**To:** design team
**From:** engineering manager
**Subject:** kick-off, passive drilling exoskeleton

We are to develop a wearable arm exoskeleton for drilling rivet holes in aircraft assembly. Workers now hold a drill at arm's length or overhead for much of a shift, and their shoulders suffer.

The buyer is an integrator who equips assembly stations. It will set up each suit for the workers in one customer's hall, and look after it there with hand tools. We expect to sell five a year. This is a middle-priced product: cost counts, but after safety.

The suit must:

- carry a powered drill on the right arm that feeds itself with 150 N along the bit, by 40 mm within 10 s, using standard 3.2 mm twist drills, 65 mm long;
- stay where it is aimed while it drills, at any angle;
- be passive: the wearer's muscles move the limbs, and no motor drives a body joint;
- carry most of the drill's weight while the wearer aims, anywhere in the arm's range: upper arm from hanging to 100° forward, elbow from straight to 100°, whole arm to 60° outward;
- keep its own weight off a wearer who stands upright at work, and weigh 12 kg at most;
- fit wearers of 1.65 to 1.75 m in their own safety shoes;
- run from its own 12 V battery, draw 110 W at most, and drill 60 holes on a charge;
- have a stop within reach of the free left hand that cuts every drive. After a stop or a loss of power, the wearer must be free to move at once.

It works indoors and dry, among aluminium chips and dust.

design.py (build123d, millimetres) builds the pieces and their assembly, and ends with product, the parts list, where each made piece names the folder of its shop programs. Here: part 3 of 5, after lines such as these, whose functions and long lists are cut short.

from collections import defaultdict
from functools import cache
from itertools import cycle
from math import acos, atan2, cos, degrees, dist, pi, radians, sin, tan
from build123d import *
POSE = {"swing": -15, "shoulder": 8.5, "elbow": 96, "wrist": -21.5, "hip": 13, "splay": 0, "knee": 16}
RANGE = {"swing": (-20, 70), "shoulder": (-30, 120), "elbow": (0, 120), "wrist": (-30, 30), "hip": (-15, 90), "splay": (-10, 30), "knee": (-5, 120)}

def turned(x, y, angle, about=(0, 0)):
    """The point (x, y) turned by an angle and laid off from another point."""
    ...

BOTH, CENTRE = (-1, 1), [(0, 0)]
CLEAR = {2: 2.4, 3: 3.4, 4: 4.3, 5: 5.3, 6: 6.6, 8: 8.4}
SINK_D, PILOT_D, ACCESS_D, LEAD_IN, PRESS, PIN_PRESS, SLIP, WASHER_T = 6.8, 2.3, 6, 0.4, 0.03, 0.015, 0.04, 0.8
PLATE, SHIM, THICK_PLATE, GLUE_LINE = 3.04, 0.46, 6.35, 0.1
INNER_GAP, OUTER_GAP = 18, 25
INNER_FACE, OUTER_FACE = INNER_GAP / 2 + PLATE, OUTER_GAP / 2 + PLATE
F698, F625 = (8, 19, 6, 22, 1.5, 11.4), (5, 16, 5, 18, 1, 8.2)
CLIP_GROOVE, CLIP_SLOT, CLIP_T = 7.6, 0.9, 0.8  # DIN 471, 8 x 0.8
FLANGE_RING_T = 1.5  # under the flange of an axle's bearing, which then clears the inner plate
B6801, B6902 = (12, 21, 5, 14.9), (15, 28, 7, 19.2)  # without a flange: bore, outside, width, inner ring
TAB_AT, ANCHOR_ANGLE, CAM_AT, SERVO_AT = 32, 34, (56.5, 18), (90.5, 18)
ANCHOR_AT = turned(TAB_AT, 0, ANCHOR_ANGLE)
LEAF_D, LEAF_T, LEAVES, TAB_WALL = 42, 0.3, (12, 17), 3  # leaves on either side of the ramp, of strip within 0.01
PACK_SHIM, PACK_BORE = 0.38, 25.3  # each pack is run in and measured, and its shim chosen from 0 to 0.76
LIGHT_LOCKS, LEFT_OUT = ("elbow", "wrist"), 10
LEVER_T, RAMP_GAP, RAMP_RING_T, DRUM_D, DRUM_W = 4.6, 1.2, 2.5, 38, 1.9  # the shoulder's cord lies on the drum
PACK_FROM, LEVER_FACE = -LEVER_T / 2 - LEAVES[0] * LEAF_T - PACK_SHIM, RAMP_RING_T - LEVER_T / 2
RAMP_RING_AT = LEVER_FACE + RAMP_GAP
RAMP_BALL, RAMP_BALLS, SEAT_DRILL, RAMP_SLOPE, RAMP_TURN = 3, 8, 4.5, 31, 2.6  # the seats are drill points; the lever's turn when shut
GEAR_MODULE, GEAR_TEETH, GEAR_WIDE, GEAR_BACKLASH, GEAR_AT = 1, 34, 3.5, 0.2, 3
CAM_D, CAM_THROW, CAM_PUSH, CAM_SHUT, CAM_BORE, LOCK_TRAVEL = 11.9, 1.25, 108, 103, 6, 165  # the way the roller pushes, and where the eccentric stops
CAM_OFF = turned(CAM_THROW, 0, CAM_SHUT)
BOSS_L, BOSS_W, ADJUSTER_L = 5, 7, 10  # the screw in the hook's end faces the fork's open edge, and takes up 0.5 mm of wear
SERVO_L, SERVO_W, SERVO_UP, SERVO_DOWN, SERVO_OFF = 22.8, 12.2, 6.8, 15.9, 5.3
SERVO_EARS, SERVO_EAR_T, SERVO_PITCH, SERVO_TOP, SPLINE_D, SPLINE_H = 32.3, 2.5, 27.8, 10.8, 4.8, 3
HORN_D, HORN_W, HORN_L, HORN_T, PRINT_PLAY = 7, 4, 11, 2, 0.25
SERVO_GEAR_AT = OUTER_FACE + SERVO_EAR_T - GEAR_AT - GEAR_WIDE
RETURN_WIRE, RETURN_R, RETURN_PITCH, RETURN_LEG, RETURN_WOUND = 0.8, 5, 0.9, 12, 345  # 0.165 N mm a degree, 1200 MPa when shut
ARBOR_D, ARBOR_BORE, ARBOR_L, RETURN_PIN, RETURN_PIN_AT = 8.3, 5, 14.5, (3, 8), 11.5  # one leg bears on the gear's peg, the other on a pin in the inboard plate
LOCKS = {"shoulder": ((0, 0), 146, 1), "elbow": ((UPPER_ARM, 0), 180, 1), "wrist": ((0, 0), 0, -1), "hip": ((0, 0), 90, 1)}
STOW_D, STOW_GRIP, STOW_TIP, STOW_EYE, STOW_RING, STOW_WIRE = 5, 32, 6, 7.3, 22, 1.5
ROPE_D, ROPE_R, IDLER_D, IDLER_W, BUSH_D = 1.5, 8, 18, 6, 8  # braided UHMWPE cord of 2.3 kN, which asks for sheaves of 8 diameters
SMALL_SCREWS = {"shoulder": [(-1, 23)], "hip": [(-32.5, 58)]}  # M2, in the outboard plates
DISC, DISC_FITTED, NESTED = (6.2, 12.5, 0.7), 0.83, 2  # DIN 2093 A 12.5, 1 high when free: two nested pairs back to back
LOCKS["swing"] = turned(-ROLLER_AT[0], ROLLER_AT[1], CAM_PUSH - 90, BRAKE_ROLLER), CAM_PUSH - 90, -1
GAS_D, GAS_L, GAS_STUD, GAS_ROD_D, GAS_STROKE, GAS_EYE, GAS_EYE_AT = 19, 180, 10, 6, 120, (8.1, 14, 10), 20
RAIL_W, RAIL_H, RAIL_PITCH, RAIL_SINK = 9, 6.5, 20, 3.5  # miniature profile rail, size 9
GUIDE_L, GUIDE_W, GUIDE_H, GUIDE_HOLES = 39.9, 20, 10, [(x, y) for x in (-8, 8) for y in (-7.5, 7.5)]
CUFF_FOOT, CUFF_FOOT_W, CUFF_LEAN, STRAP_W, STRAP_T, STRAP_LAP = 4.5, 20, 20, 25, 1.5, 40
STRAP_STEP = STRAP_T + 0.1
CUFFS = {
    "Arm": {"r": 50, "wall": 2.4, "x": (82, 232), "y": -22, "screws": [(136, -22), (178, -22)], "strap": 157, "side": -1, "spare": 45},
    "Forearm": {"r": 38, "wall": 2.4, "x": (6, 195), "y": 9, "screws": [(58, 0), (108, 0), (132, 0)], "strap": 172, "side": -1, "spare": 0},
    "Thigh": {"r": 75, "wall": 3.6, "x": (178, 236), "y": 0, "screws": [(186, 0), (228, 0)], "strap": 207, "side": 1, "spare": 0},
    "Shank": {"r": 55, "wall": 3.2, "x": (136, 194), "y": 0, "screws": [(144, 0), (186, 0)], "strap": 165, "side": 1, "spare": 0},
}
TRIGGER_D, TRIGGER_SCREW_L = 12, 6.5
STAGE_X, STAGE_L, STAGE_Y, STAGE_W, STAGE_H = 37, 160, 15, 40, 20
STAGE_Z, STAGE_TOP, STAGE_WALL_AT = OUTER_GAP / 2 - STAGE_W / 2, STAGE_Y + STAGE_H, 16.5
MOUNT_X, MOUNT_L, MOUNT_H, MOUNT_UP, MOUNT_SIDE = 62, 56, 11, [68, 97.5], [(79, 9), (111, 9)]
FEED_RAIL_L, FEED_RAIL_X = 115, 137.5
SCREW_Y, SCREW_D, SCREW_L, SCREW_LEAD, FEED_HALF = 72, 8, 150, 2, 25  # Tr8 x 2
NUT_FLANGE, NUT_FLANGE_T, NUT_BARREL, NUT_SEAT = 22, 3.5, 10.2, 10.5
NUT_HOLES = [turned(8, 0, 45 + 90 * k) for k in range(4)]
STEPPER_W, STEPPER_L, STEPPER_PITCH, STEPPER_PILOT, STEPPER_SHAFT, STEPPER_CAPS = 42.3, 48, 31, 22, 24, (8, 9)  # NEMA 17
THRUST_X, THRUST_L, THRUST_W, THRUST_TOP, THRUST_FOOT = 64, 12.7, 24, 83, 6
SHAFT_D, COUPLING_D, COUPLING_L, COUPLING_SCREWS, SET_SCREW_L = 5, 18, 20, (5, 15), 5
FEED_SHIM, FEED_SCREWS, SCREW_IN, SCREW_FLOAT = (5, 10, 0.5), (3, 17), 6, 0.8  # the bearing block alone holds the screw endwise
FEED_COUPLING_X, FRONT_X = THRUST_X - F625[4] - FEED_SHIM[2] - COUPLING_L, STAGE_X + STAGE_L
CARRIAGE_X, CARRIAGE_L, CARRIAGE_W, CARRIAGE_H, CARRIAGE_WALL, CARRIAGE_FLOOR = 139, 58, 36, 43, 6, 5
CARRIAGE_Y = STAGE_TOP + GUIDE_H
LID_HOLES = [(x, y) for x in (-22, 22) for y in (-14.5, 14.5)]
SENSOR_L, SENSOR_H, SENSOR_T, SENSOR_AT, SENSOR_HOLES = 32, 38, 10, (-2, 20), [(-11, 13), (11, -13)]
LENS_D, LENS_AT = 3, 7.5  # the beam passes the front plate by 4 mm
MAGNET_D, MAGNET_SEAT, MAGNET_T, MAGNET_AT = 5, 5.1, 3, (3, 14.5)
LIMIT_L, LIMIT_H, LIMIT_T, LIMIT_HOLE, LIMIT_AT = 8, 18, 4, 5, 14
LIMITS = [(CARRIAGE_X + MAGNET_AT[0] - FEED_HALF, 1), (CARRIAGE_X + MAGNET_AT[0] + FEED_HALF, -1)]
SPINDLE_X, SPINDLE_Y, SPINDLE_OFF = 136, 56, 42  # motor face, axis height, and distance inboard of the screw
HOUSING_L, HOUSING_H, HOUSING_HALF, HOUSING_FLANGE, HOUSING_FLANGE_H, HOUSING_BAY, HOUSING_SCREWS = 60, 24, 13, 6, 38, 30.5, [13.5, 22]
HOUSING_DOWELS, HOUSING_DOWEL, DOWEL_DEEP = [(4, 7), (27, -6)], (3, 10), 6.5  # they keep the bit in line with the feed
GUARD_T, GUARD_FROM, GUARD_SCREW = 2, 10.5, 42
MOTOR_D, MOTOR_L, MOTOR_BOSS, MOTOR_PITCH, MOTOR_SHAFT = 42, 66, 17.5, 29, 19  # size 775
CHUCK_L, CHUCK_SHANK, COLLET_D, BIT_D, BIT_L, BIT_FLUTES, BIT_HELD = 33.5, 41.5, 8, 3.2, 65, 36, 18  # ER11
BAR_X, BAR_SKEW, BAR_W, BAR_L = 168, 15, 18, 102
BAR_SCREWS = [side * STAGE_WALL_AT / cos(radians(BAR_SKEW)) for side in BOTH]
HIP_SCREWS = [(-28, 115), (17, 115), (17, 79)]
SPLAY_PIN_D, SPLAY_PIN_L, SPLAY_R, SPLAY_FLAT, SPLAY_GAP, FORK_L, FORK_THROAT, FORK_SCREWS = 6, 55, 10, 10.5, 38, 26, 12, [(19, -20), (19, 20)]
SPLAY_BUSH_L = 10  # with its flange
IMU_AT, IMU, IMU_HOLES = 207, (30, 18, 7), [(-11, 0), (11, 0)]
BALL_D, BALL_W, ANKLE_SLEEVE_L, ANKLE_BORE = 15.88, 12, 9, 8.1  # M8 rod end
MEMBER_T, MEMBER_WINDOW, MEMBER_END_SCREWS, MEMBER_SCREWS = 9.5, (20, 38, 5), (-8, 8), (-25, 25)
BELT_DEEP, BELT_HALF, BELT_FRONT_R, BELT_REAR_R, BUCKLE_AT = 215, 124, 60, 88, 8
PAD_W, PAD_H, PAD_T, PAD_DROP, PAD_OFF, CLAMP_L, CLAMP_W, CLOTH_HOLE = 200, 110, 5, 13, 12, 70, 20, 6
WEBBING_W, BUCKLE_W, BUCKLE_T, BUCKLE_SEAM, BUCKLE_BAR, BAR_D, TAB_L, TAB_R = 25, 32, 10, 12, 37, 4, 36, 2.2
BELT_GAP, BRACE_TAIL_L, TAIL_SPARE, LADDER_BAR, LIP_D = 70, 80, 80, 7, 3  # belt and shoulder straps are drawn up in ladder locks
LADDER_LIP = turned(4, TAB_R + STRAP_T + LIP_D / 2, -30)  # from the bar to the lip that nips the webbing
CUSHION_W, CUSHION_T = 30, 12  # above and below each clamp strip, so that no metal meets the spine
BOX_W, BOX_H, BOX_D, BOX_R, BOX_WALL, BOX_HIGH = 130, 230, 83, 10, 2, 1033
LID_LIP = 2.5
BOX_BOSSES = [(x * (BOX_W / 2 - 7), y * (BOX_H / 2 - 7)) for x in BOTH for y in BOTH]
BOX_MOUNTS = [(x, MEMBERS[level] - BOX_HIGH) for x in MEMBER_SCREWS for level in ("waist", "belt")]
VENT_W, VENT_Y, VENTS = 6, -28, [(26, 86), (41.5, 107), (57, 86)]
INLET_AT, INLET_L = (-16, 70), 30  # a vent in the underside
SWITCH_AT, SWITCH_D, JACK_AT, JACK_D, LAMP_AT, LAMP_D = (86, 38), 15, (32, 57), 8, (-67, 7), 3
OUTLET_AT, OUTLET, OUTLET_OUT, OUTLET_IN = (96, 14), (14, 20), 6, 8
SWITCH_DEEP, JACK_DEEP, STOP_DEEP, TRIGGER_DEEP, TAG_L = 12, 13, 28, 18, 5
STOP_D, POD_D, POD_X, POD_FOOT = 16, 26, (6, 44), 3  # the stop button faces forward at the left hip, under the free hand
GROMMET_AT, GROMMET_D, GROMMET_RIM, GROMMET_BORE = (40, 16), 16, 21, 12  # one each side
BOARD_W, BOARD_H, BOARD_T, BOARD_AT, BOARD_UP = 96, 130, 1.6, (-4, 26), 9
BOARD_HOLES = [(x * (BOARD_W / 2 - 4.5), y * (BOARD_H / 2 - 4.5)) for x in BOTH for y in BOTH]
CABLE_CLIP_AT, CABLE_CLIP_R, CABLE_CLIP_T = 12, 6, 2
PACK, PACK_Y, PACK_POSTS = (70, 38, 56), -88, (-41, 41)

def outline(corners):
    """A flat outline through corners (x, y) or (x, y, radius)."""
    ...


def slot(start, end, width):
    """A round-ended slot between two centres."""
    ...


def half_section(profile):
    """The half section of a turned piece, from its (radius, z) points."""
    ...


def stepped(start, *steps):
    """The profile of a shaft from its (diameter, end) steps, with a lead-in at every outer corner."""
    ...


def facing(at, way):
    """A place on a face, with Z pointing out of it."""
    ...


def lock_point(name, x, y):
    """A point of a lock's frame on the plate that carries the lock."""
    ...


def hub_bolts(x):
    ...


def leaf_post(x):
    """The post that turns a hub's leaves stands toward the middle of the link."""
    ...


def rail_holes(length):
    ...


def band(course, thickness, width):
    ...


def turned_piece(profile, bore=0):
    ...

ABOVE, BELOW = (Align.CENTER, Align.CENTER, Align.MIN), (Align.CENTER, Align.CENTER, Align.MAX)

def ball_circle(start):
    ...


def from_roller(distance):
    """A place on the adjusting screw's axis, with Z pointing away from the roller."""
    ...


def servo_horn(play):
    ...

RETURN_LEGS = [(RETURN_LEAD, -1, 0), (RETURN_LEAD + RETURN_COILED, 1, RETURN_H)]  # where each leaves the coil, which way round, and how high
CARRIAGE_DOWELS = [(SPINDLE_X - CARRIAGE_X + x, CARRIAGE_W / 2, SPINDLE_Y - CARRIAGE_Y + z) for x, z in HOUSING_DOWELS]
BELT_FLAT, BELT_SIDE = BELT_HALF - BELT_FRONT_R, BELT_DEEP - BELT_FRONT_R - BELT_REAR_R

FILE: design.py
def tab_course(root=TAB_L, spare=24):
    """Round a buckle's bar and back down onto itself."""
    slant, ease = radians(30), 5
    fall = (TAB_R * (1 + cos(slant)) - 0.05 - (ease + STRAP_T) * (1 - cos(slant))) / sin(slant)
    return [root, (210, TAB_R), fall, (-30, ease), spare]


def make_buckle_tab():
    return band(tab_course(), STRAP_T, WEBBING_W)


def tail_course():
    """Only its root is sewn, to the belt's left side: 140 mm run free round the corner to the buckle, and the spare end comes back over them."""
    front, fold = BELT_FLAT - BUCKLE_AT - BUCKLE_BAR, 9.8
    return [BELT_SIDE, (-90, BELT_FRONT_R), *tab_course(front, front - fold), (90, BELT_FRONT_R + STRAP_STEP), TAIL_SPARE + 15]


def make_belt_tail():
    return band(tail_course(), STRAP_T, WEBBING_W)


def make_brace_tail():
    return band(tab_course(BRACE_TAIL_L, TAIL_SPARE), STRAP_T, WEBBING_W)


def make_cushion():
    with BuildPart() as cushion:
        with BuildSketch():
            RectangleRounded(CLAMP_L, CUSHION_W, 6)
        extrude(amount=CUSHION_T)
    return cushion.part


def make_back_pad():
    with BuildPart() as pad:
        with BuildSketch():
            with Locations((0, -PAD_DROP)):
                RectangleRounded(PAD_W, PAD_H, 15)
        extrude(amount=PAD_T)
        with Locations(*[(x, 0) for x in MEMBER_SCREWS]):
            Hole(CLOTH_HOLE / 2)
    return pad.part


def clamp_strip(thickness):
    with BuildPart() as strip:
        with BuildSketch():
            SlotOverall(CLAMP_L, CLAMP_W)
        extrude(amount=thickness)
        with Locations(*[(x, 0) for x in MEMBER_SCREWS]):
            Hole(4.5 / 2)
    return strip.part


def make_clamp_strip():
    return clamp_strip(PLATE)


def make_pad_block():
    return clamp_strip(PAD_OFF)

# ---------------------------------------------------------------- control box

def make_control_box():
    board_bosses = [(BOARD_AT[0] + x, BOARD_AT[1] + y) for x, y in BOARD_HOLES]
    with BuildPart() as box:
        with BuildSketch():
            RectangleRounded(BOX_W, BOX_H, BOX_R)
        extrude(amount=BOX_D)
        with BuildSketch(Plane.XY.offset(BOX_WALL)):
            RectangleRounded(BOX_W - 2 * BOX_WALL, BOX_H - 2 * BOX_WALL, BOX_R - BOX_WALL)
        extrude(amount=BOX_D, mode=Mode.SUBTRACT)
        with BuildSketch():  # the battery's cradle
            with Locations((0, PACK_Y)):
                Rectangle(PACK[0] + 4.6, PACK[1] + 4.6)
                Rectangle(PACK[0] + 0.6, PACK[1] + 0.6, mode=Mode.SUBTRACT)
        extrude(amount=16)
        for spots, height in ((BOX_BOSSES, BOX_D), (board_bosses, BOARD_UP), ([(x, PACK_Y) for x in PACK_POSTS], BOX_WALL + PACK[2])):
            with Locations(*[(x, y, height) for x, y in spots]):
                Cylinder(4.5, height, align=BELOW)
                Hole(PILOT_D / 2, min(11, height - 0.6))
        with Locations(*BOX_MOUNTS):
            Cylinder(8, 2 * BOX_WALL, align=ABOVE)
            Hole(4.5 / 2)
        with BuildSketch(Plane.YZ):  # vents in both sides
            for z, length in VENTS:
                with Locations((VENT_Y, z)):
                    SlotOverall(length, VENT_W)
        extrude(amount=BOX_W / 2, both=True, mode=Mode.SUBTRACT)
        with BuildSketch(Plane.XZ.offset(BOX_H / 2)):
            with Locations(INLET_AT):
                SlotOverall(INLET_L, VENT_W)
        extrude(amount=-BOX_WALL, mode=Mode.SUBTRACT)
        with BuildSketch(Plane.YZ.offset(BOX_W / 2)):
            for at, d in ((SWITCH_AT, SWITCH_D), (JACK_AT, JACK_D), (LAMP_AT, LAMP_D)):
                with Locations(at):
                    Circle(d / 2 + 0.1)
            with Locations(OUTLET_AT):
                Rectangle(OUTLET[0] - 2.8, OUTLET[1] - 2.8)
        extrude(amount=-BOX_WALL, mode=Mode.SUBTRACT)
        with Locations(*[facing((side * GROMMET_AT[0], BOX_H / 2, GROMMET_AT[1]), (0, 1, 0)) for side in BOTH]):
            Hole(GROMMET_D / 2 + 0.1, BOX_WALL)
    return box.part


def make_box_lid():
    with BuildPart() as lid:
        with BuildSketch():
            RectangleRounded(BOX_W + 2 * LID_LIP, BOX_H + 2 * LID_LIP, BOX_R + LID_LIP)
        extrude(amount=BOX_WALL, both=True)
        chamfer(lid.edges().group_by(Axis.Z)[-1], 0.6)
        with BuildSketch():  # the lip that locates it
            RectangleRounded(BOX_W + 0.6, BOX_H + 0.6, BOX_R + 0.3)
        extrude(amount=-BOX_WALL, mode=Mode.SUBTRACT)
        with Locations(*BOX_BOSSES):
            Hole(CLEAR[3] / 2)
    return lid.part


POD_SCREWS = HIP_SCREWS[1:]
POD_Y = (POD_SCREWS[0][1] + POD_SCREWS[1][1]) / 2


def make_stop_pod():
    """A cup for the stop button along X, on a foot under two of the hip plate's screws."""
    ears = [(x, y - POD_Y) for x, y in POD_SCREWS]
    with BuildPart() as pod:
        with BuildSketch(Plane.YZ.offset(POD_X[0])):
            RectangleRounded(POD_D, POD_D, 9, align=(Align.CENTER, Align.MIN))
        extrude(amount=POD_X[1] - POD_X[0])
        extrude(slot(*ears, 14), POD_FOOT)
        with Locations(facing((POD_X[0], 0, POD_D / 2), (-1, 0, 0))):
            CounterBoreHole(STOP_D / 2 + 0.1, POD_D / 2 - BOX_WALL, POD_X[1] - POD_X[0] - BOX_WALL)
        with Locations(*ears):
            Hole(4.5 / 2)
    return pod.part


def make_battery_bar():
    with BuildPart() as bar:
        extrude(slot((PACK_POSTS[0], 0), (PACK_POSTS[1], 0), 12), PLATE)
        with Locations(*[(x, 0) for x in PACK_POSTS]):
            Hole(CLEAR[3] / 2)
    return bar.part


def make_control_board():
    with BuildPart() as board:
        Box(BOARD_W, BOARD_H, BOARD_T, align=ABOVE)
        with Locations(*BOARD_HOLES):
            Hole(3.2 / 2)
    return board.part


# ---------------------------------------------------------------- bought parts

def domed_screw(d, length, head_d, head_h):
    with BuildPart() as screw:
        with BuildSketch(Plane.XZ):
            with BuildLine():
                rim, crown = (head_d / 2, 0.15 * head_h), (0.2 * head_d, head_h)
                Polyline(crown, (0, head_h), (0, -length), (0.4 * d, -length), (d / 2, 0.1 * d - length), (d / 2, 0), (head_d / 2, 0), rim)
                SagittaArc(crown, rim, 0.15 * head_h)
            make_face()
        revolve(axis=Axis.Z)
    return screw.part


def socketed(blank, top, key, depth):
    with BuildPart() as screw:
        add(blank)
        with BuildSketch(Plane.XY.offset(top)):
            RegularPolygon(key / 2, 6, major_radius=False)
        extrude(amount=-depth, mode=Mode.SUBTRACT)
    return screw.part


def make_button_screw(d, length):
    head_d, key = {3: (5.7, 2), 4: (7.6, 2.5), 5: (9.5, 3), 8: (14, 5)}[d]
    return socketed(domed_screw(d, length, head_d, 0.55 * d), 0.55 * d, key, 0.35 * d)


def make_cap_screw(d, length):
    head_d, key = {3: (5.5, 2.5), 4: (7, 3), 6: (10, 5)}[d]
    return socketed(turned_piece(stepped(-length, (d, 0), (head_d, d))), d, key, d / 2)


def make_countersunk_screw(length):
    return socketed(turned_piece([(1.2, -length), (1.5, 0.3 - length), (1.5, -1.86), (3.36, 0)]), 0, 2, 1.3)


def make_set_screw(d, length):
    return socketed(turned_piece(stepped(-length, (d, 0))), 0, d / 2, 2)


def make_pan_screw(d, length, head_d, head_h):
    with BuildPart() as screw:
        add(domed_screw(d, length, head_d, head_h))
        with Locations((0, 0, head_h)):
            for angle in (0, 90):
                Box(d, 0.25 * d, head_h, rotation=(0, 0, angle), mode=Mode.SUBTRACT)
    return screw.part


def make_nut(d, flats, height, collar=0):
    with BuildPart() as nut:
        with BuildSketch():
            RegularPolygon(flats / 2, 6, major_radius=False)
        extrude(amount=height)
        if collar:
            Cylinder(0.47 * flats, height + collar, align=ABOVE)
        Hole(d / 2)
    return nut.part


def make_ramp_ball():
    with BuildPart() as ball:
        Sphere(RAMP_BALL / 2)
    return ball.part


def make_disc_spring():
    """Drawn as fitted, 0.17 lower than it stands free."""
    (bore, outside, thickness), cone = DISC, DISC_FITTED - DISC[2]
    with BuildPart() as disc:
        with BuildSketch(Plane.XZ):
            Polygon((outside / 2, 0), (outside / 2, thickness), (bore / 2, DISC_FITTED), (bore / 2, cone), align=None)
        revolve(axis=Axis.Z)
    return disc.part


def make_stow_pin():
    """Its shoulder seats on z = 0; two sprung balls near the tip keep it in."""
    with BuildPart() as pin:
        revolve(half_section(stepped(-STOW_GRIP - STOW_TIP, (STOW_D, 0), (8, 2), (STOW_D, 10))), Axis.Z)
        with Locations(*[(side * (1.5 + STOW_D / 2), 0, 2) for side in BOTH]):
            Box(STOW_D, STOW_D, 8, align=ABOVE, mode=Mode.SUBTRACT)
        with Locations(facing((0, 0, STOW_EYE), (1, 0, 0))):
            Hole(2.4 / 2)
        with Locations(*[(0, side * (STOW_D / 2 - 0.5), -STOW_GRIP) for side in BOTH]):
            Sphere(1)
    return pin.part


def make_stow_ring():
    radius = (STOW_RING - STOW_WIRE) / 2
    with BuildPart() as ring:
        with Locations((0, 0, STOW_EYE + radius)):
            Torus(radius, STOW_WIRE / 2, rotation=(90, 0, 0))
    return ring.part


def make_gas_spring_tube():
    """The rod leaves it toward -Z; the stud at its far end has the valve by which its force is trimmed."""
    with BuildPart() as tube:
        revolve(half_section(stepped(0, (GAS_D, GAS_L), (8, GAS_L + GAS_STUD))), Axis.Z)
        Hole(GAS_ROD_D / 2 + 0.03, GAS_L - 10)
    return tube.part


def make_gas_spring_rod():
    bore, outside, width = GAS_EYE
    with BuildPart() as rod:
        revolve(half_section(stepped(0, (width - 1, GAS_EYE_AT), (GAS_ROD_D, GAS_EYE_AT + GAS_STROKE + 40))), Axis.Z)
        with Locations(facing((0, 0, 0), (1, 0, 0))):
            Cylinder(outside / 2, width)
            Hole(bore / 2)
    return rod.part


def make_feed_coupling():
    """Slits across its middle let it bend, so that the motor's shaft and the screw need not be quite in line."""
    with BuildPart() as sleeve:
        add(turned_piece(stepped(0, (COUPLING_D, COUPLING_L)), SHAFT_D))
        with Locations((0, 0, COUPLING_L / 2)):
            Cylinder(SHAFT_D / 2 + 1, COUPLING_L - 2 * SCREW_IN, mode=Mode.SUBTRACT)
        for k, angle in enumerate((0, 180, 90, 270)):
            with Locations(Location((*turned(4, 0, angle), COUPLING_L / 2 + 1.8 * (k - 1.5)), angle)):
                Box(COUPLING_D, COUPLING_D + 1, 0.6, mode=Mode.SUBTRACT)
        with Locations(*[facing((COUPLING_D / 2, 0, z), (1, 0, 0)) for z in FEED_SCREWS]):
            Hole(4 / 2, COUPLING_D / 2)
    return sleeve.part


def make_ring(bore, outside, height):
    with BuildPart() as ring:
        Cylinder(outside / 2, height, align=ABOVE)
        Hole(bore / 2)
    return ring.part


def make_pin(d, length, start=0):
    return turned_piece(stepped(start, (d, start + length)))


def make_outer_ring(bearing):
    """Its flange stands on z = 0; the shields lie a little below its faces."""
    _, outside, width, flange, flange_t, inner = bearing
    with BuildPart() as ring:
        Cylinder(flange / 2, flange_t, align=ABOVE)
        Cylinder(outside / 2, width - flange_t, align=BELOW)
        Hole(inner / 2 + 0.2)
        with Locations((0, 0, flange_t), (0, 0, flange_t - width)):
            Cylinder(outside / 2 - 1.3, 0.6, mode=Mode.SUBTRACT)
    return ring.part


def make_inner_ring(bearing):
    bore, _, width, _, flange_t, inner = bearing
    return turned_piece([(inner / 2, flange_t - width), (inner / 2, flange_t)], bore)


def make_circlip():
    with BuildPart() as clip:
        with BuildSketch():
            with Locations((0, 0.3)):
                Circle(CLIP_GROOVE / 2 + 1.2)
            with Locations((0, -4.4)):
                RectangleRounded(6.6, 4.4, 1)
            Circle(CLIP_GROOVE / 2, mode=Mode.SUBTRACT)
            Rectangle(1.8, 10, align=(Align.CENTER, Align.MAX), mode=Mode.SUBTRACT)
            with Locations((-2.1, -5.3), (2.1, -5.3)):
                Circle(0.6, mode=Mode.SUBTRACT)
        extrude(amount=CLIP_T)
    return clip.part


def make_splay_bush():
    return turned_piece([(BUSH_D / 2, 1 - SPLAY_BUSH_L), (BUSH_D / 2, 0), (6, 0), (6, 1)], SPLAY_PIN_D + 0.05)


def make_servo_case():
    with BuildPart() as case:
        with Locations((-SERVO_OFF, 0, SERVO_UP)):
            Box(SERVO_L, SERVO_W, SERVO_UP + SERVO_DOWN, align=BELOW)
        fillet(case.edges().filter_by(Axis.Z), 0.6)
        with BuildSketch():
            with Locations((-SERVO_OFF, 0)):
                RectangleRounded(SERVO_EARS, SERVO_W, 1)
                with GridLocations(SERVO_PITCH, 0, 2, 1):
                    Circle(1.1, mode=Mode.SUBTRACT)
        extrude(amount=SERVO_EAR_T)
        with BuildSketch():
            Circle(5.8)
            with Locations((-6.6, 0)):
                Circle(2.8)
        extrude(amount=SERVO_TOP)
        with Locations((0, 0, SERVO_TOP)):
            Hole(SPLINE_D / 2 + 0.1, 2)
    return case.part


def make_servo_output():
    with BuildPart() as output:
        with BuildSketch(Plane.XY.offset(SERVO_TOP + SPLINE_H)):
            add(servo_horn(0))
        extrude(amount=-HORN_T)
        with Locations((0, 0, SERVO_TOP + SPLINE_H)):
            Cylinder(SPLINE_D / 2, SPLINE_H + 2, align=BELOW)
            Hole(1, SPLINE_H + 1.5)
    return output.part


def rail_section(play):
    with BuildSketch(Plane.YZ) as section:
        Rectangle(RAIL_W + 2 * play, RAIL_H + play, align=(Align.CENTER, Align.MIN))
        with Locations((-RAIL_W / 2, RAIL_H - 2.2), (RAIL_W / 2, RAIL_H - 2.2)):
            Circle(0.8 - play, mode=Mode.SUBTRACT)
    return section.sketch


def make_rail(length):
    with BuildPart() as rail:
        extrude(rail_section(0), length / 2, both=True)
        with Locations(*[(x, 0, RAIL_H) for x in rail_holes(length)]):
            CounterBoreHole(3.5 / 2, 6 / 2, RAIL_SINK)
    return rail.part


def make_guide():
    with BuildPart() as guide:
        with Locations((0, 0, 2)):
            Box(GUIDE_L - 10, GUIDE_W, GUIDE_H - 2, align=ABOVE)
            Box(GUIDE_L, GUIDE_W - 0.6, GUIDE_H - 2.4, align=ABOVE)
        extrude(rail_section(0.05), GUIDE_L / 2, both=True, mode=Mode.SUBTRACT)
        with Locations(*[(x, y, GUIDE_H) for x, y in GUIDE_HOLES]):
            Hole(3 / 2, 3.5)
    return guide.part


def stepper_slice(top, length, corner):
    with BuildPart() as piece:
        with Locations((0, 0, top)):
            Box(STEPPER_W, STEPPER_W, length, align=BELOW)
        chamfer(piece.edges().filter_by(Axis.Z), corner)
    return piece.part


STEPPER_HOLES = [(x * STEPPER_PITCH / 2, y * STEPPER_PITCH / 2) for x in BOTH for y in BOTH]


def make_stepper_front_cap():
    with BuildPart() as cap:
        add(stepper_slice(0, STEPPER_CAPS[0], 4.5))
        Cylinder(STEPPER_PILOT / 2, 2, align=ABOVE)
        Hole(5.1 / 2)
        with Locations(*STEPPER_HOLES):
            Hole(3 / 2, 4.5)
    return cap.part


def make_stepper_stator():
    return stepper_slice(-STEPPER_CAPS[0], STEPPER_L - sum(STEPPER_CAPS), 6.5)


def make_stepper_rear_cap():
    with BuildPart() as cap:
        add(stepper_slice(STEPPER_CAPS[1] - STEPPER_L, STEPPER_CAPS[1], 4.5))
        with Locations((-STEPPER_W / 2, 0, STEPPER_CAPS[1] / 2 - STEPPER_L)):
            Box(9, 16, 7)  # the lead's socket
        with Locations((0, 0, -STEPPER_L)):
            Hole(9 / 2, 2)
            with Locations(*STEPPER_HOLES):
                Hole(6 / 2, 1.5)
    return cap.part


def flatted(profile, flat_r, start, end):
    """A shaft with a flat toward +X for a set screw."""
    with BuildPart() as shaft:
        revolve(half_section(profile), Axis.Z)
        with Locations((flat_r, 0, start)):
            Box(2, 8, end - start, align=(Align.MIN, Align.CENTER, Align.MIN), mode=Mode.SUBTRACT)
    return shaft.part


def make_stepper_shaft():
    return flatted(stepped(-STEPPER_CAPS[0], (SHAFT_D, STEPPER_SHAFT)), 2, STEPPER_SHAFT - 15, STEPPER_SHAFT)


def make_lead_screw():
    rear, start, end = FEED_COUPLING_X + COUPLING_L - SCREW_IN, THRUST_X + THRUST_L + F625[4], FRONT_X + THICK_PLATE + F625[4] - F625[2] - SCREW_FLOAT
    return flatted(stepped(rear, (F625[0], start), (SCREW_D, end), (F625[0], rear + SCREW_L)), 2, rear, rear + SCREW_IN)


def make_feed_nut():
    with BuildPart() as nut:
        Cylinder(NUT_FLANGE / 2, NUT_FLANGE_T, align=BELOW)
        Cylinder(NUT_BARREL / 2, 11.5, align=ABOVE)
        Hole(SCREW_D / 2 + 0.05)
        with Locations(*NUT_HOLES):
            Hole(CLEAR[3] / 2)
    return nut.part


MOTOR_HOLES = [(0, -MOTOR_PITCH / 2), (0, MOTOR_PITCH / 2)]


def make_spindle_motor():
    with BuildPart() as motor:
        Cylinder(MOTOR_D / 2, MOTOR_L, align=BELOW)
        fillet(motor.edges().filter_by(GeomType.CIRCLE), 1.5)
        with Locations((0, 0, 4.5)):
            Cylinder(MOTOR_BOSS / 2 - 0.03, MOTOR_L + 9, align=BELOW)
            Hole(5.1 / 2, 14.5)
        with Locations(*MOTOR_HOLES):
            Hole(4 / 2, 5.5)
            with Locations((0, 0, -MOTOR_L)):
                Box(4.8, 0.6, 7, align=BELOW)  # terminals
        with Locations((0, 0, 16 - MOTOR_L)):
            with PolarLocations(MOTOR_D / 2, 4, 45):
                Box(4, 12, 5, mode=Mode.SUBTRACT)  # the fan's slots
    return motor.part


def make_motor_shaft():
    return flatted(stepped(-10, (SHAFT_D, MOTOR_SHAFT)), 2, MOTOR_SHAFT - 10, MOTOR_SHAFT)


def make_chuck():
    with BuildPart() as chuck:
        add(flatted(stepped(-CHUCK_SHANK, (F698[0], 0), (11, 1.5), (14, CHUCK_L - 12), (19, CHUCK_L - 6), (15, CHUCK_L)), 3.5, -CHUCK_SHANK, 8 - CHUCK_SHANK))
        with BuildSketch(Plane.XY.offset(CHUCK_L - 6)):
            RegularPolygon(17 / 2, 6, major_radius=False)
        extrude(amount=5)
        with Locations((0, 0, CHUCK_L)):
            Hole(COLLET_D / 2, BIT_HELD)
    return chuck.part


def make_collet():
    """Drawn shut by the nut, a little closer than the bit."""
    with BuildPart() as collet:
        Cylinder(COLLET_D / 2, BIT_HELD, align=ABOVE)
        Hole(BIT_D / 2 - 0.02)
        with Locations((0, 0, 3)):
            for angle in (0, 60, 120):
                Box(COLLET_D, 0.4, BIT_HELD, rotation=(0, 0, angle), align=ABOVE, mode=Mode.SUBTRACT)
    return collet.part


def make_drill_bit():
    with BuildPart() as bit:
        with BuildSketch(Plane.XY.offset(BIT_L - BIT_FLUTES)) as flutes:
            Circle(BIT_D / 2)
            with GridLocations(BIT_D - 0.2, 0, 2, 1):
                Circle(1.1, mode=Mode.SUBTRACT)
        add(Solid.extrude_linear_with_rotation(flutes.sketch.face(), (0, 0, BIT_L - BIT_FLUTES), (0, 0, BIT_FLUTES), 720))
        revolve(half_section([(BIT_D, 0), (BIT_D, BIT_L - 0.6 * BIT_D), (0.05, BIT_L - 0.03)]), Axis.Z, mode=Mode.INTERSECT)
        Cylinder(BIT_D / 2, BIT_L - BIT_FLUTES, align=ABOVE)
    return bit.part


def module(size, holes):
    """A small cased sensor with M3 holes through it."""
    with BuildPart() as case:
        with BuildSketch():
            RectangleRounded(size[0], size[1], 1.5)
            with Locations(*holes):
                Circle(3.2 / 2, mode=Mode.SUBTRACT)
        extrude(amount=size[2])
    return case.part


def make_distance_sensor():
    with BuildPart() as sensor:
        add(module((SENSOR_L, SENSOR_H, SENSOR_T), SENSOR_HOLES))
        with Locations(*[facing((SENSOR_L / 2, y, LENS_AT), (1, 0, 0)) for y in (4, 12)]):
            Hole(LENS_D / 2, 1)
    return sensor.part


def make_limit_sensor():
    return module((LIMIT_L, LIMIT_H, LIMIT_T), [(0, -LIMIT_HOLE)])


def make_motion_sensor():
    return module(IMU, IMU_HOLES)


def make_rod_end():
    with BuildPart() as body:
        Cylinder(12, 9, rotation=(90, 0, 0))
        fillet(body.edges().filter_by(GeomType.CIRCLE), 1.3)
        revolve(half_section([(3.1, -42), (4, -40.8), (4, -17), (4.4, -13), (4.4, -10)]), Axis.Z)
        with Locations(*[facing((0, side * 4.5, 0), (0, side, 0)) for side in BOTH]):
            Hole(9.2, 0.45)
        Sphere(BALL_D / 2 + 0.03, rotation=(90, 0, 0), mode=Mode.SUBTRACT)
    return body.part


def make_rod_end_ball():
    with BuildPart() as ball:
        Sphere(BALL_D / 2, rotation=(90, 0, 0))
        Box(BALL_D + 1, BALL_W, BALL_D + 1, mode=Mode.INTERSECT)
        Cylinder(4, BALL_W, rotation=(90, 0, 0), mode=Mode.SUBTRACT)
    return ball.part


def webbing_bars(shell, bars, lipped):
    """Opens a buckle's shell between its cheeks at each bar; beyond a bar that adjusts stands the lip that nips the webbing."""
    high, lip = STRAP_T + TAB_R, LADDER_LIP[0]
    with BuildPart() as buckle:
        add(shell)
        for x in bars:
            side = 1 if x > 0 else -1
            with Locations((x + side * lip, 0, high)):
                Box(10 + 2 * lip, WEBBING_W + 1, 20, mode=Mode.SUBTRACT)
            with Locations((x, 0, high)):
                Cylinder(BAR_D / 2, WEBBING_W + 1, rotation=(90, 0, 0))
                if side == lipped:
                    with Locations((side * lip, 0, LADDER_LIP[1])):
                        Cylinder(LIP_D / 2, WEBBING_W + 1, rotation=(90, 0, 0))
    return buckle.part


def buckle_half(side):
    """The socket's webbing is sewn round its bar; the plug's is drawn up."""
    end = side * BUCKLE_BAR + (9 if side > 0 else -2.5)
    with BuildPart() as half:
        with BuildSketch(Plane.XZ):
            add(outline([(BUCKLE_SEAM, 0), (end, 0, 2), (end, BUCKLE_T - 1, 2), (BUCKLE_SEAM + side * 6, BUCKLE_T, 5), (BUCKLE_SEAM, BUCKLE_T)]))
        extrude(amount=BUCKLE_W / 2, both=True)
    return webbing_bars(half.part, [side * BUCKLE_BAR], 1)


def make_ladder_lock():
    with BuildPart() as shell:
        with BuildSketch(Plane.XZ):
            with Locations((-3, 0)):
                RectangleRounded(2 * LADDER_BAR + 12, BUCKLE_T - 1, 2, align=(Align.CENTER, Align.MIN))
        extrude(amount=BUCKLE_W / 2, both=True)
    return webbing_bars(shell.part, [-LADDER_BAR, LADDER_BAR], -1)


def buckle_prongs():
    with BuildSketch(Plane.XY.offset(2)) as prongs:
        for side in BOTH:
            add(outline([(BUCKLE_SEAM - x, side * (BUCKLE_W / 2 - y)) for x, y in [(0, 8), (0, 4), (9, 4), (9, 0), (26, 0), (34, 8)]]))
    return prongs.sketch


def make_buckle_socket():
    with BuildPart() as socket:
        add(buckle_half(-1))
        extrude(buckle_prongs(), 5, mode=Mode.SUBTRACT)
    return socket.part


def make_buckle_plug():
    with BuildPart() as plug:
        add(buckle_half(1))
        extrude(buckle_prongs(), 5)
    return plug.part


def panel_part(profile, tabs, well=None):
    """A round part that goes through a panel, with two solder tabs behind and a well for its moving part."""
    with BuildPart() as part:
        revolve(half_section(profile), Axis.Z)
        with Locations(*[(0, side * tabs, profile[0][1]) for side in BOTH]):
            Box(2.8, 0.5, TAG_L, align=BELOW)
        if well:
            with Locations((0, 0, profile[-1][1])):
                Hole(well[0] / 2 + 0.1, well[1])
    return part.part


def make_main_switch():
    return panel_part(stepped(-SWITCH_DEEP, (SWITCH_D - 0.3, -5), (SWITCH_D + 1, -BOX_WALL), (SWITCH_D, 0), (18, 1.8)), 3.5, (12.2, 4))


def make_rocker():
    with BuildPart() as rocker:
        with Locations((0, 0, -2.2)):
            Cylinder(12.2 / 2, 7, align=ABOVE)
        split(bisect_by=Plane(Pos(0, 0, 2.9) * Rot(10, 0, 0)), keep=Keep.BOTTOM)
    return rocker.part


def make_stop_button():
    return panel_part(stepped(-STOP_DEEP, (14.5, -9.5), (STOP_D, 0), (20, 5)), 4, (13, 5))


def make_stop_head():
    with BuildPart() as head:
        revolve(half_section([(6.5, 0), (6.5, 13), (15, 13), (15, 27)]), Axis.Z)
        fillet(head.edges().sort_by(Axis.Z)[-1], 7)
    return head.part


def make_trigger():
    return panel_part(stepped(-TRIGGER_DEEP, (10, -12), (TRIGGER_D, 0), (14, 1.5)), 2.5, (9, 4))


def make_trigger_button():
    return make_pin(9, 6, -2.5)


def make_charging_socket():
    with BuildPart() as socket:
        revolve(half_section([(3.25, -JACK_DEEP), (3.25, -8), (JACK_D / 2, -8), (JACK_D / 2, 0), (5, 0), (5, 2)]), Axis.Z)
        Hole(5.6 / 2, 9)
        with Locations((0, 0, 1)):
            Cylinder(1, 10, align=BELOW)
    return socket.part


def make_lamp():
    with BuildPart() as lamp:
        revolve(half_section([(1.9, 0), (1.9, 1), (LAMP_D / 2, 1), (LAMP_D / 2, 5.2)]), Axis.Z)
        fillet(lamp.edges().sort_by(Axis.Z)[-1], 1.4)
        Box(3, 0.5, 4, align=BELOW)
    return lamp.part


OUTLET_WAYS = [(x, y) for x in (-2.8, 2.8) for y in (-5.5, 0, 5.5)]


def make_outlet():
    with BuildPart() as block:
        Box(*OUTLET, OUTLET_OUT, align=ABOVE)
        Box(OUTLET[0] - 3, OUTLET[1] - 3, OUTLET_IN, align=BELOW)
        with Locations((0, 0, -BOX_WALL)):
            Box(OUTLET[0] - 2, 8, 2, align=BELOW)  # latches
        with Locations(*[(x, y, z) for x, y in OUTLET_WAYS for z in (OUTLET_OUT, -OUTLET_IN)]):
            Hole(4.6 / 2, 2)
    return block.part


def make_grommet():
    with BuildPart() as grommet:
        with Locations((0, 0, 1), (0, 0, -BOX_WALL - 1)):
            Cylinder(GROMMET_RIM / 2, 2)
        fillet(grommet.edges(), 0.8)
        Cylinder(GROMMET_D / 2, BOX_WALL, align=BELOW)
        Hole(GROMMET_BORE / 2)
    return grommet.part


def make_cable_clip():
    """Its screw is at the origin; the cable runs along X."""
    with BuildPart() as clip:
        with BuildSketch(Plane.YZ):
            with Locations((CABLE_CLIP_AT, CABLE_CLIP_R)):
                Circle(CABLE_CLIP_R)
            with Locations((-3.9, 0)):
                Rectangle(CABLE_CLIP_AT + 3.9, CABLE_CLIP_T, align=Align.MIN)
            with Locations((CABLE_CLIP_AT, CABLE_CLIP_R)):
                Circle(CABLE_CLIP_R - CABLE_CLIP_T / 2, mode=Mode.SUBTRACT)
        extrude(amount=4.5, both=True)
        Hole(4.4 / 2)
    return clip.part


def make_battery():
    with BuildPart() as pack:
        Box(*PACK, align=ABOVE)
        fillet(pack.edges().filter_by(Axis.X), 6)
    return pack.part


# ---------------------------------------------------------------- where each copy goes, in the order of assembly

PLACES, BODIES, MARKS = defaultdict(list), defaultdict(list, frame=[]), {}  # marks are the frames that cables are laid from
ORDER, JOINS, JOINTS, STOPS, LOOPS, COUPLES, FOLLOWERS, SPRINGS, DRIVES = ([] for _ in range(9))
UP, DOWN, FLIP = (0, 0, 1), (0, 0, -1), Rot(180, 0, 0)


class Link:
    """A frame on a body, and the list of steps that its pieces go into."""

    def __init__(self, body, frame, steps):
        self.body, self.frame, self.steps = body, frame, steps

    def at(self, place=Pos(), body=None, group=None):
        """Another frame on this one; a group is built aside before it is fitted."""
        steps = [] if group else self.steps
        if group:
            ORDER.insert(0, {"group": group, "steps": steps})
        return Link(body or self.body, self.frame * place, steps)

    def into(self, other):
        """This frame, with its steps in another's list."""
        return Link(self.body, self.frame, other.steps)

    def point(self, *at):
        return [round(v, 3) for v in (self.frame * Pos(*at)).position]

    def way(self, along):
        return [round(v, 6) for v in (self.frame * Pos(*along)).position - self.frame.position]

    def add(self, piece, place=Pos()):
        PLACES[piece].append(self.frame * place)
        BODIES[self.body].append(f"{piece}-{len(PLACES[piece])}")
        return BODIES[self.body][-1]

    def step(self, copies, way=UP, travel=80, path=None, **how):
        way_in = how or ({"path": [self.way(move) for move in path]} if path else {"from": self.way(way), "travel": travel})
        self.steps.append({"put": copies, **way_in})
        return copies

    def put(self, piece, place=Pos(), way=UP, **how):
        return self.step([self.add(piece, place)], way, **how)[0]

    def row(self, piece, spots, z, way=UP, turn=Pos()):
        return self.step([self.add(piece, Pos(x, y, z) * turn) for x, y in spots], way)

    def screw(self, size, spots, face, sides=(1,)):
        """Screws whose heads bear on z = face, on z = -face, or on both."""
        return [copy for side in sides for copy in self.row(size, spots, side * face, (0, 0, side), outward(side))]

    def joint(self, name, moves, at=(0, 0, 0), axis=UP, kind="hinge", **more):
        JOINTS.append({"name": name, "type": kind, "on": self.body, "moves": moves.body, "at": self.point(*at), "axis": self.way(axis), **more})


def outward(side):
    return Pos() if side > 0 else FLIP


def axes(origin, x_dir, z_dir):
    return Plane(origin, x_dir, z_dir).location


def travel_of(axis):
    return [end - POSE[axis] for end in RANGE[axis]]


def stop_at(joint, axis, *pairs):
    STOPS.extend({"joint": joint, "at": end, "between": list(pair)} for end, pair in zip(travel_of(axis), pairs))


def inner_pair(link, plate, hubs, slim=(), short=(), between=None):
    """Two plates on their hubs and spacers; a hub is the name of its lock, or None at a knee. Gives the right plate."""
    link.put(f"Left {plate}", Pos(0, 0, -INNER_GAP / 2))
    for x, lock in hubs.items():
        if lock:
            link.step([f"@{lock} pack"])
            link.put("Leaf post", Pos(*leaf_post(x), -INNER_GAP / 2))
        else:
            link.put("Knee hub", Pos(x, 0))
    for piece, spots in (("Slim spacer", slim), ("Short spacer", short)):
        if spots:
            link.row(piece, spots, -INNER_GAP / 2)
    sunk = [*slim, *[bolt for x in hubs for bolt in hub_bolts(x)]]
    link.screw("Countersunk screw M3x8", sunk, INNER_FACE, (-1,))
    if between:
        link.put(*between)
    right = link.put(f"Right {plate}", Pos(0, 0, INNER_GAP / 2))
    link.screw("Countersunk screw M3x8", sunk, INNER_FACE)
    return right


def flanged_bearing(housing, holder, shaft_body, shaft, size, **how):
    """Both rings of a bearing, pressed in until the flange meets z = 0 of the housing's frame."""
    rings = [housing.add(f"{size} outer ring"), housing.at(body=shaft_body).add(f"{size} inner ring")]
    housing.step(rings, **how)
    JOINS.extend([[rings[0], holder, "press"], [rings[1], shaft, "press"]])  # the inner ring is a push fit on its shaft, and the outer has retaining compound too


def fork_plate(link, name, piece, side, axle=None, lapped=False):
    """A plate of a fork, which gets its bearings on the bench; the axle is its place, body and copy. A lapped plate lies outside another, and needs no flange ring."""
    bench = link.at(Pos(0, 0, side * PLATE * lapped), group=name)
    plate = bench.put(piece, outer_plate(side))
    link.step([f"@{name}"], (0, 0, side))
    if axle:
        seat = bench.at(Pos(*axle[0], side * OUTER_FACE) * outward(side))
        if not lapped:
            seat.put("Flange ring")
            seat = seat.at(Pos(0, 0, FLANGE_RING_T))
        flanged_bearing(seat, plate, *axle[1:], "F698")
        JOINS.append([seat.into(link).at(Pos(0, 0, F698[4]), axle[1]).put("Circlip"), axle[2], "snap"])
    return bench, plate


class CamFork:
    """Two plates with a lock's eccentric, its servo and its return spring."""

    def __init__(self, kind, name, fork, side=1):
        self.spot, way, self.hand = LOCKS[kind]
        self.kind, self.name, self.fork, self.side, self.out = kind, name, fork, side, side * self.hand
        self.frame = fork.at(Pos(*self.spot) * Rot(0, 0, way) * outward(self.hand))
        self.axle, self.plates, self.shafts = None, [], []

    def plate(self, piece, side):
        bench, plate = fork_plate(self.fork, f"{self.name} {piece.split()[0].lower()} plate", piece, side, self.axle)
        self.plates.append((bench, plate, side))
        return bench

    def fit_cam(self, pushed):
        """The cam, whose roller bears on a copy of the lock's lever."""
        name, lock, out = self.name, self.frame, self.out
        cam = lock.at(Pos(*CAM_AT), f"{name} cam", f"{name} cam")
        self.cam_gear = cam.put("Cam gear" if out > 0 else "Mirrored cam gear")
        seat = cam.at(Pos(*CAM_OFF, -B6801[2] / 2))
        roller = seat.at(body=f"{name} roller")
        rings = seat.step([roller.add("6801 outer ring"), seat.add("6801 inner ring")], (0, 0, -out))
        shaft = cam.put("Cam shaft", outward(out), (0, 0, -out))
        lock.step([f"@{name} cam"], (0, 0, out))
        JOINS.extend([[self.cam_gear, shaft, "press"], [rings[1], self.cam_gear, "glue"]])
        lock.joint(f"{name} cam", cam, (*CAM_AT, 0))
        seat.joint(f"{name} roller", roller)
        FOLLOWERS.append({"joint": f"{name} lever", "between": [pushed, rings[0]], "toward": 1})  # what it squeezes turns it back
        self.shafts.append((CAM_AT, cam.body, shaft, "F625"))

    def close_fork(self, piece, spacer_spots):
        """The spacers, then the outboard plate with its servo; the return spring is then wound up by its free leg. Gives that plate's bench and the spacers."""
        name, out = self.name, self.out
        inboard, holder, _ = self.plates[0]
        pin = self.frame.into(inboard).at(Pos(SERVO_AT[0] - RETURN_PIN_AT, SERVO_AT[1], -out * OUTER_FACE) * outward(out)).put("Return pin")
        JOINS.append([pin, holder, "press"])
        spacers = self.fork.row("Spacer", spacer_spots, -OUTER_GAP / 2, (0, 0, self.side))
        cover = self.plate(piece, self.side)
        for bench, plate, side in self.plates:
            for spot, *shaft in self.shafts:
                seat = bench.at(Pos(*lock_point(self.kind, *spot), side * OUTER_FACE) * outward(side))
                if shaft:
                    flanged_bearing(seat, plate, *shaft)
                else:  # the anchor pin, shut in between its bushes
                    JOINS.append([seat.put("Anchor bush"), plate, "press"])
        if self.kind in SMALL_SCREWS:
            cover.screw("Pan screw M2x3", SMALL_SCREWS[self.kind], OUTER_FACE, (self.side,))
        servo = self.frame.into(cover).at(axes((*SERVO_AT, out * (OUTER_FACE + SERVO_EAR_T)), (0, 1, 0), (0, 0, -out)))
        horn = servo.at(body=f"{name} servo")
        motor = servo.step([servo.add("Servo case"), horn.add("Servo output")], DOWN)
        servo.screw("Pan screw M2x6", [(end * SERVO_PITCH / 2 - SERVO_OFF, 0) for end in BOTH], 0, (-1,))
        gear = horn.put("Servo gear", Pos(0, 0, SERVO_GEAR_AT))
        horn.screw("Pan screw M2x6", CENTRE, SERVO_GEAR_AT + GEAR_WIDE + 1)
        arbor = servo.at(Pos(0, 0, SERVO_GEAR_AT + GEAR_WIDE + RETURN_PITCH / 2))
        spring = arbor.put("Left return spring" if out > 0 else "Right return spring")
        on_gear, on_pin = [arbor.point(*turned(RETURN_R, -out * way * RETURN_LEG, -out * angle), z) for angle, way, z in RETURN_LEGS]
        SPRINGS.append({"copy": spring, "from": [servo.body, on_pin], "to": [horn.body, on_gear]})
        self.frame.joint(f"{name} lock", horn, (*SERVO_AT, 0), range=[0, LOCK_TRAVEL])
        COUPLES.append({"follows": f"{name} cam", "drive": f"{name} lock", "ratio": -1, "between": [self.cam_gear, gear]})
        DRIVES.append({"joint": f"{name} lock", "by": motor, "rated": 0.1, "peak": 0.3, "speed": 460})
        MARKS[f"{name} lock"] = servo
        return cover, spacers

class Lock(CamFork):
    """A joint's lock: its pack goes into the inner link, and its fork is then built round that link."""

    def __init__(self, kind, name, fork, link, x=0, side=1):
        super().__init__(kind, name, fork, side)
        moving = link.at(Pos(x, 0) * Rot(0, 0, 180 * bool(x)) * outward(self.hand), group=f"{name} pack")
        fixed = self.frame.into(moving).at(Rot(0, 0, ANCHOR_ANGLE))
        self.lever = self.frame.into(moving).at(body=f"{name} lever")
        self.axle = self.spot, link.body, link.into(moving).put("Lock wheel", Pos(x, 0) * outward(self.hand))

        def stack(start, count):
            return [owner.put(piece, Pos(0, 0, start + k * LEAF_T)) for k, (owner, piece) in zip(range(count), cycle([(moving, "Moving leaf"), (fixed, "Fixed leaf")]))]

        moving.put("Pack shim", Pos(0, 0, PACK_FROM))
        self.leaves = stack(PACK_FROM + PACK_SHIM, LEAVES[0])[:2]
        self.lever.put("Ramp lever")
        self.adjuster = self.lever.at(from_roller(B6801[1] / 2 + ADJUSTER_L)).put("Adjusting screw")
        fixed.row("Ramp ball", ball_circle(RAMP_TURN / 2), RAMP_RING_AT - RAMP_GAP / 2)
        fixed.put("Ramp ring", Pos(0, 0, RAMP_RING_AT + RAMP_RING_T) * FLIP)
        stack(RAMP_RING_AT + RAMP_RING_T, LEAVES[1] - LEFT_OUT * (kind in LIGHT_LOCKS))
        if kind in LIGHT_LOCKS:
            moving.put("Pack spacer", Pos(0, 0, INNER_GAP / 2 - LEFT_OUT * LEAF_T))

    def open_fork(self, piece):
        """The inboard plate, then the anchor pin through the leaves' tabs, and the cam into the lever's hook."""
        self.plate(piece, -self.side)
        self.frame.put("Anchor pin", Pos(*ANCHOR_AT), (0, 0, self.out))
        self.shafts.append((ANCHOR_AT,))
        self.fit_cam(self.adjuster)
        self.frame.joint(f"{self.name} lever", self.lever, axis=DOWN, range=[0, RAMP_TURN])


def outer_plate(side):
    return Pos(0, 0, OUTER_GAP / 2 if side > 0 else -OUTER_FACE)


def fit_idler(link, name):
    """An idler about z = 0 of the frame, with its bush."""
    wheel = link.at(Pos(0, 0, -IDLER_W / 2), name, name)
    idler = wheel.put("Idler")
    JOINS.append([wheel.put("Idler bush"), idler, "press"])  # bushes are sold oversize, and drawn as fitted
    link.step([f"@{name}"])
    link.joint(name, wheel)


def fit_clip(link, name, spot, face, side, toward, screw="Button screw M4x12"):
    """A cable clip under a link's screw, its loop laid off at an angle from X."""
    seat = link.at(axes((*spot, side * face), (*turned(0, -side, toward), 0), (0, 0, side)))
    seat.put("Cable clip")
    seat.screw(screw, CENTRE, CABLE_CLIP_T)
    MARKS[f"{name} clip"] = seat.at(Pos(0, CABLE_CLIP_AT, CABLE_CLIP_R))


def cuff_frame(link, limb, face, side=1):
    size = CUFFS[limb]
    swap = Pos() if side > 0 else Pos(sum(size["x"]), 0) * Rot(0, 180, 0)
    return link.at(swap * Pos(0, size["y"], -face - CUFF_FOOT - size["wall"] - size["r"]))


def fit_cuff(link, limb, face, side=1):
    size, shell = CUFFS[limb], cuff_frame(link, limb, face, side)
    cuff_copy = shell.put(f"{limb} cuff", way=DOWN)
    link.screw("Button screw M4x16", size["screws"], face + CUFF_FOOT, (-side,))
    across, along = (0, *turned(0, 1, size["side"] * CUFF_LEAN)), (0, *turned(size["side"], 0, size["side"] * CUFF_LEAN))
    strap = shell.put(f"{limb} strap", axes((size["strap"], 0, 0), along, across) * Pos(0, 0, -size["r"] - size["wall"] - STRAP_T), in_place="threaded")
    JOINS.append([strap, cuff_copy, "tie"])  # closed by hook and loop


def last(piece):
    return f"{piece}-{len(PLACES[piece])}"


def build_spindle(carriage):
    housing = carriage.at(Pos(SPINDLE_X - CARRIAGE_X, SPINDLE_OFF, SPINDLE_Y - CARRIAGE_Y))
    dowels = carriage.step([carriage.add("Housing dowel", facing(mouth, (0, 1, 0)) * Pos(0, 0, -HOUSING_DOWEL[1] / 2)) for mouth in CARRIAGE_DOWELS], (0, 1, 0))
    JOINS.extend([dowel, "Carriage-1", "press"] for dowel in dowels)
    block = housing.put("Spindle housing", way=(0, 1, 0))
    housing.at(axes((0, -15, 0), (1, 0, 0), (0, 1, 0))).screw("Cap screw M4x16", [(x, 0) for x in HOUSING_SCREWS], 0)
    line = housing.at(axes((0, 0, 0), (0, 1, 0), (1, 0, 0)))
    spindle = line.at(body="spindle")
    sleeve_at, nose = HOUSING_BAY - F698[4] - COUPLING_L, HOUSING_L + F698[4]
    # A tube through the motor's bore and the empty rear seat backs the front bearing's inner ring while the chuck goes in.
    # The rear bearing is then pressed on by both rings at once, with the anvil under the chuck's nose.
    flanged_bearing(line.at(Pos(0, 0, HOUSING_L)), block, "spindle", "Chuck-1", "F698")
    spindle.step([spindle.add("Chuck", Pos(0, 0, nose)), spindle.add("Collet", Pos(0, 0, nose + CHUCK_L - BIT_HELD))])
    flanged_bearing(line.at(Pos(0, 0, HOUSING_BAY) * FLIP), block, "spindle", "Chuck-1", "F698", path=[(0, 0, 16), (60, 0, 0)])
    spindle.put("Spindle coupling", Pos(0, 0, sleeve_at), DOWN)
    motor = line.step([line.add("Spindle motor"), spindle.add("Motor shaft")], DOWN)
    for x, y in MOTOR_HOLES:
        line.put("Cap screw M4x10", Pos(x, y, HOUSING_FLANGE), path=[(0, 0, 12), (0, 3 * y, 0)])
    for z, flat in zip(COUPLING_SCREWS, (2, 3.5)):
        spindle.at(facing((flat + SET_SCREW_L, 0, sleeve_at + z), (1, 0, 0))).put("Set screw")
    housing.put("Coupling guard", way=(0, 1, 0))
    housing.at(facing((GUARD_SCREW, HOUSING_HALF, 0), (0, 1, 0))).screw("Button screw M3x6", CENTRE, GUARD_T)
    JOINS.append([spindle.put("Drill bit", Pos(0, 0, nose + CHUCK_L - BIT_HELD)), "Collet-1", "clamp"])
    line.joint("spindle", spindle)
    DRIVES.append({"joint": "spindle", "by": motor, "rated": 0.12, "peak": 0.12, "speed": 4000 * 6})  # at the controller's limit of 6 A; the bit asks 0.09 in aluminium
    MARKS["spindle"] = line


def build_stage(head):
    stage = head.at(axes((0, STAGE_Y, STAGE_Z), (1, 0, 0), (0, 1, 0)), group="stage")
    line = stage.at(axes((0, 0, SCREW_Y - STAGE_Y), (0, 1, 0), (1, 0, 0)))
    screw = line.at(body="feed screw")
    ends = [(side * STAGE_WALL_AT, STAGE_Y + STAGE_H / 2 - SCREW_Y) for side in BOTH]
    stage.put("Stage profile", Pos(STAGE_X, 0))
    stage.put("Stage mount", Pos(MOUNT_X, STAGE_Z), DOWN)
    stage.screw("Button screw M4x20", [(x, 0) for x in MOUNT_UP], MOUNT_H, (-1,))
    stage.put("Feed rail", Pos(FEED_RAIL_X, 0, STAGE_H))
    stage.screw("Cap screw M3x8", [(FEED_RAIL_X + x, 0) for x in rail_holes(FEED_RAIL_L)], STAGE_H + RAIL_H - RAIL_SINK)

    carriage = stage.at(Pos(CARRIAGE_X, 0, CARRIAGE_Y - STAGE_Y), "carriage", "carriage")
    carriage.put("Carriage")
    JOINS.extend([magnet, "Carriage-1", "glue"] for magnet in carriage.row("Magnet", [(MAGNET_AT[0], side * MAGNET_AT[1]) for side in BOTH], 0, DOWN))
    carriage.put("Feed guide", Pos(0, 0, -GUIDE_H), DOWN)
    carriage.screw("Cap screw M3x8", GUIDE_HOLES, CARRIAGE_FLOOR)
    nut = carriage.at(axes((-CARRIAGE_L / 2, 0, SCREW_Y - CARRIAGE_Y), (0, 1, 0), (1, 0, 0)))
    nut.put("Feed nut", way=DOWN)
    nut.screw("Cap screw M3x10", NUT_HOLES, NUT_FLANGE_T, (-1,))
    sensor = carriage.at(axes((SENSOR_AT[0], -CARRIAGE_W / 2, SENSOR_AT[1]), (1, 0, 0), (0, -1, 0)))
    sensor.put("Distance sensor")
    sensor.screw("Button screw M3x16", SENSOR_HOLES, SENSOR_T)
    carriage.put("Carriage lid", Pos(0, 0, CARRIAGE_H))
    carriage.screw("Countersunk screw M3x8", LID_HOLES, CARRIAGE_H + PLATE)
    build_spindle(carriage)
    stage.step(["@carriage"], (1, 0, 0), 160)

    # The screw gets its block on the bench: a tube through the empty rear seat backs the front bearing's inner ring while the screw goes in,
    # and the rear bearing is pressed on by both rings at once. The screw is then wound into its nut from behind.
    bench = line.at(group="feed screw")
    block = bench.put("Bearing block", Pos(0, 0, THRUST_X))
    flanged_bearing(bench.at(Pos(0, 0, THRUST_X + THRUST_L)), block, screw.body, "Lead screw-1", "F625")
    screw.into(bench).put("Lead screw", Rot(0, 0, 90))
    flanged_bearing(bench.at(Pos(0, 0, THRUST_X) * FLIP), block, screw.body, "Lead screw-1", "F625")
    line.step(["@feed screw"], DOWN, 240)
    stage.screw("Cap screw M3x12", [(THRUST_X + THRUST_L / 2, side * STAGE_WALL_AT) for side in BOTH], STAGE_H + THRUST_FOOT)
    screw.put("Feed shim", Pos(0, 0, FEED_COUPLING_X + COUPLING_L), DOWN)
    screw.put("Feed coupling", Pos(0, 0, FEED_COUPLING_X) * Rot(0, 0, 90), DOWN)
    front = line.put("Front plate", Pos(0, 0, FRONT_X))
    line.screw("Cap screw M3x12", ends, FRONT_X + THICK_PLATE)
    flanged_bearing(line.at(Pos(0, 0, FRONT_X + THICK_PLATE)), front, screw.body, "Lead screw-1", "F625")
    stepper = line.at(Pos(0, 0, STAGE_X - THICK_PLATE), group="stepper")
    stepper.put("Motor plate")
    stepper.step([*[stepper.add(f"Stepper {part}") for part in ("front cap", "stator", "rear cap")], stepper.at(body=screw.body).add("Stepper shaft", Rot(0, 0, 90))], DOWN)
    stepper.screw("Cap screw M3x10", STEPPER_HOLES, THICK_PLATE)
    line.step(["@stepper"], DOWN)
    line.screw("Cap screw M3x12", ends, THICK_PLATE - STAGE_X, (-1,))
    for z in FEED_SCREWS:
        screw.at(facing((0, 2 + SET_SCREW_L, FEED_COUPLING_X + z), (0, 1, 0))).put("Set screw")

    limits = [stage.at(axes((x, -side * STAGE_W / 2, LIMIT_AT + LIMIT_HOLE), (side, 0, 0), (0, -side, 0))) for x, side in LIMITS]
    for limit in limits:
        limit.put("Limit sensor", way=(0, -1, 0))
        limit.screw("Button screw M3x10", [(0, -LIMIT_HOLE)], LIMIT_T)
    bar = stage.at(Pos(BAR_X, 0) * Rot(0, 0, BAR_SKEW))
    bar.put("Cross bar", Pos(0, 0, -PLATE), DOWN)
    bar.screw("Cap screw M3x8", [(0, along) for along in BAR_SCREWS], PLATE, (-1,))
    head.step(["@stage"], (0, 1, 0))

    line.joint("feed", carriage, kind="slide", range=[-FEED_HALF, FEED_HALF])
    line.joint("feed screw", screw)
    COUPLES.append({"follows": "feed screw", "drive": "feed", "ratio": -360 / SCREW_LEAD, "between": ["Lead screw-1", "Feed nut-1"], "unit": True})
    DRIVES.append({"joint": "feed", "by": ["Stepper stator-1", "Stepper shaft-1"], "rated": 150, "peak": 400, "speed": 5})
    MARKS.update(stepper=stepper, distance=sensor, limits=limits)
    return bar
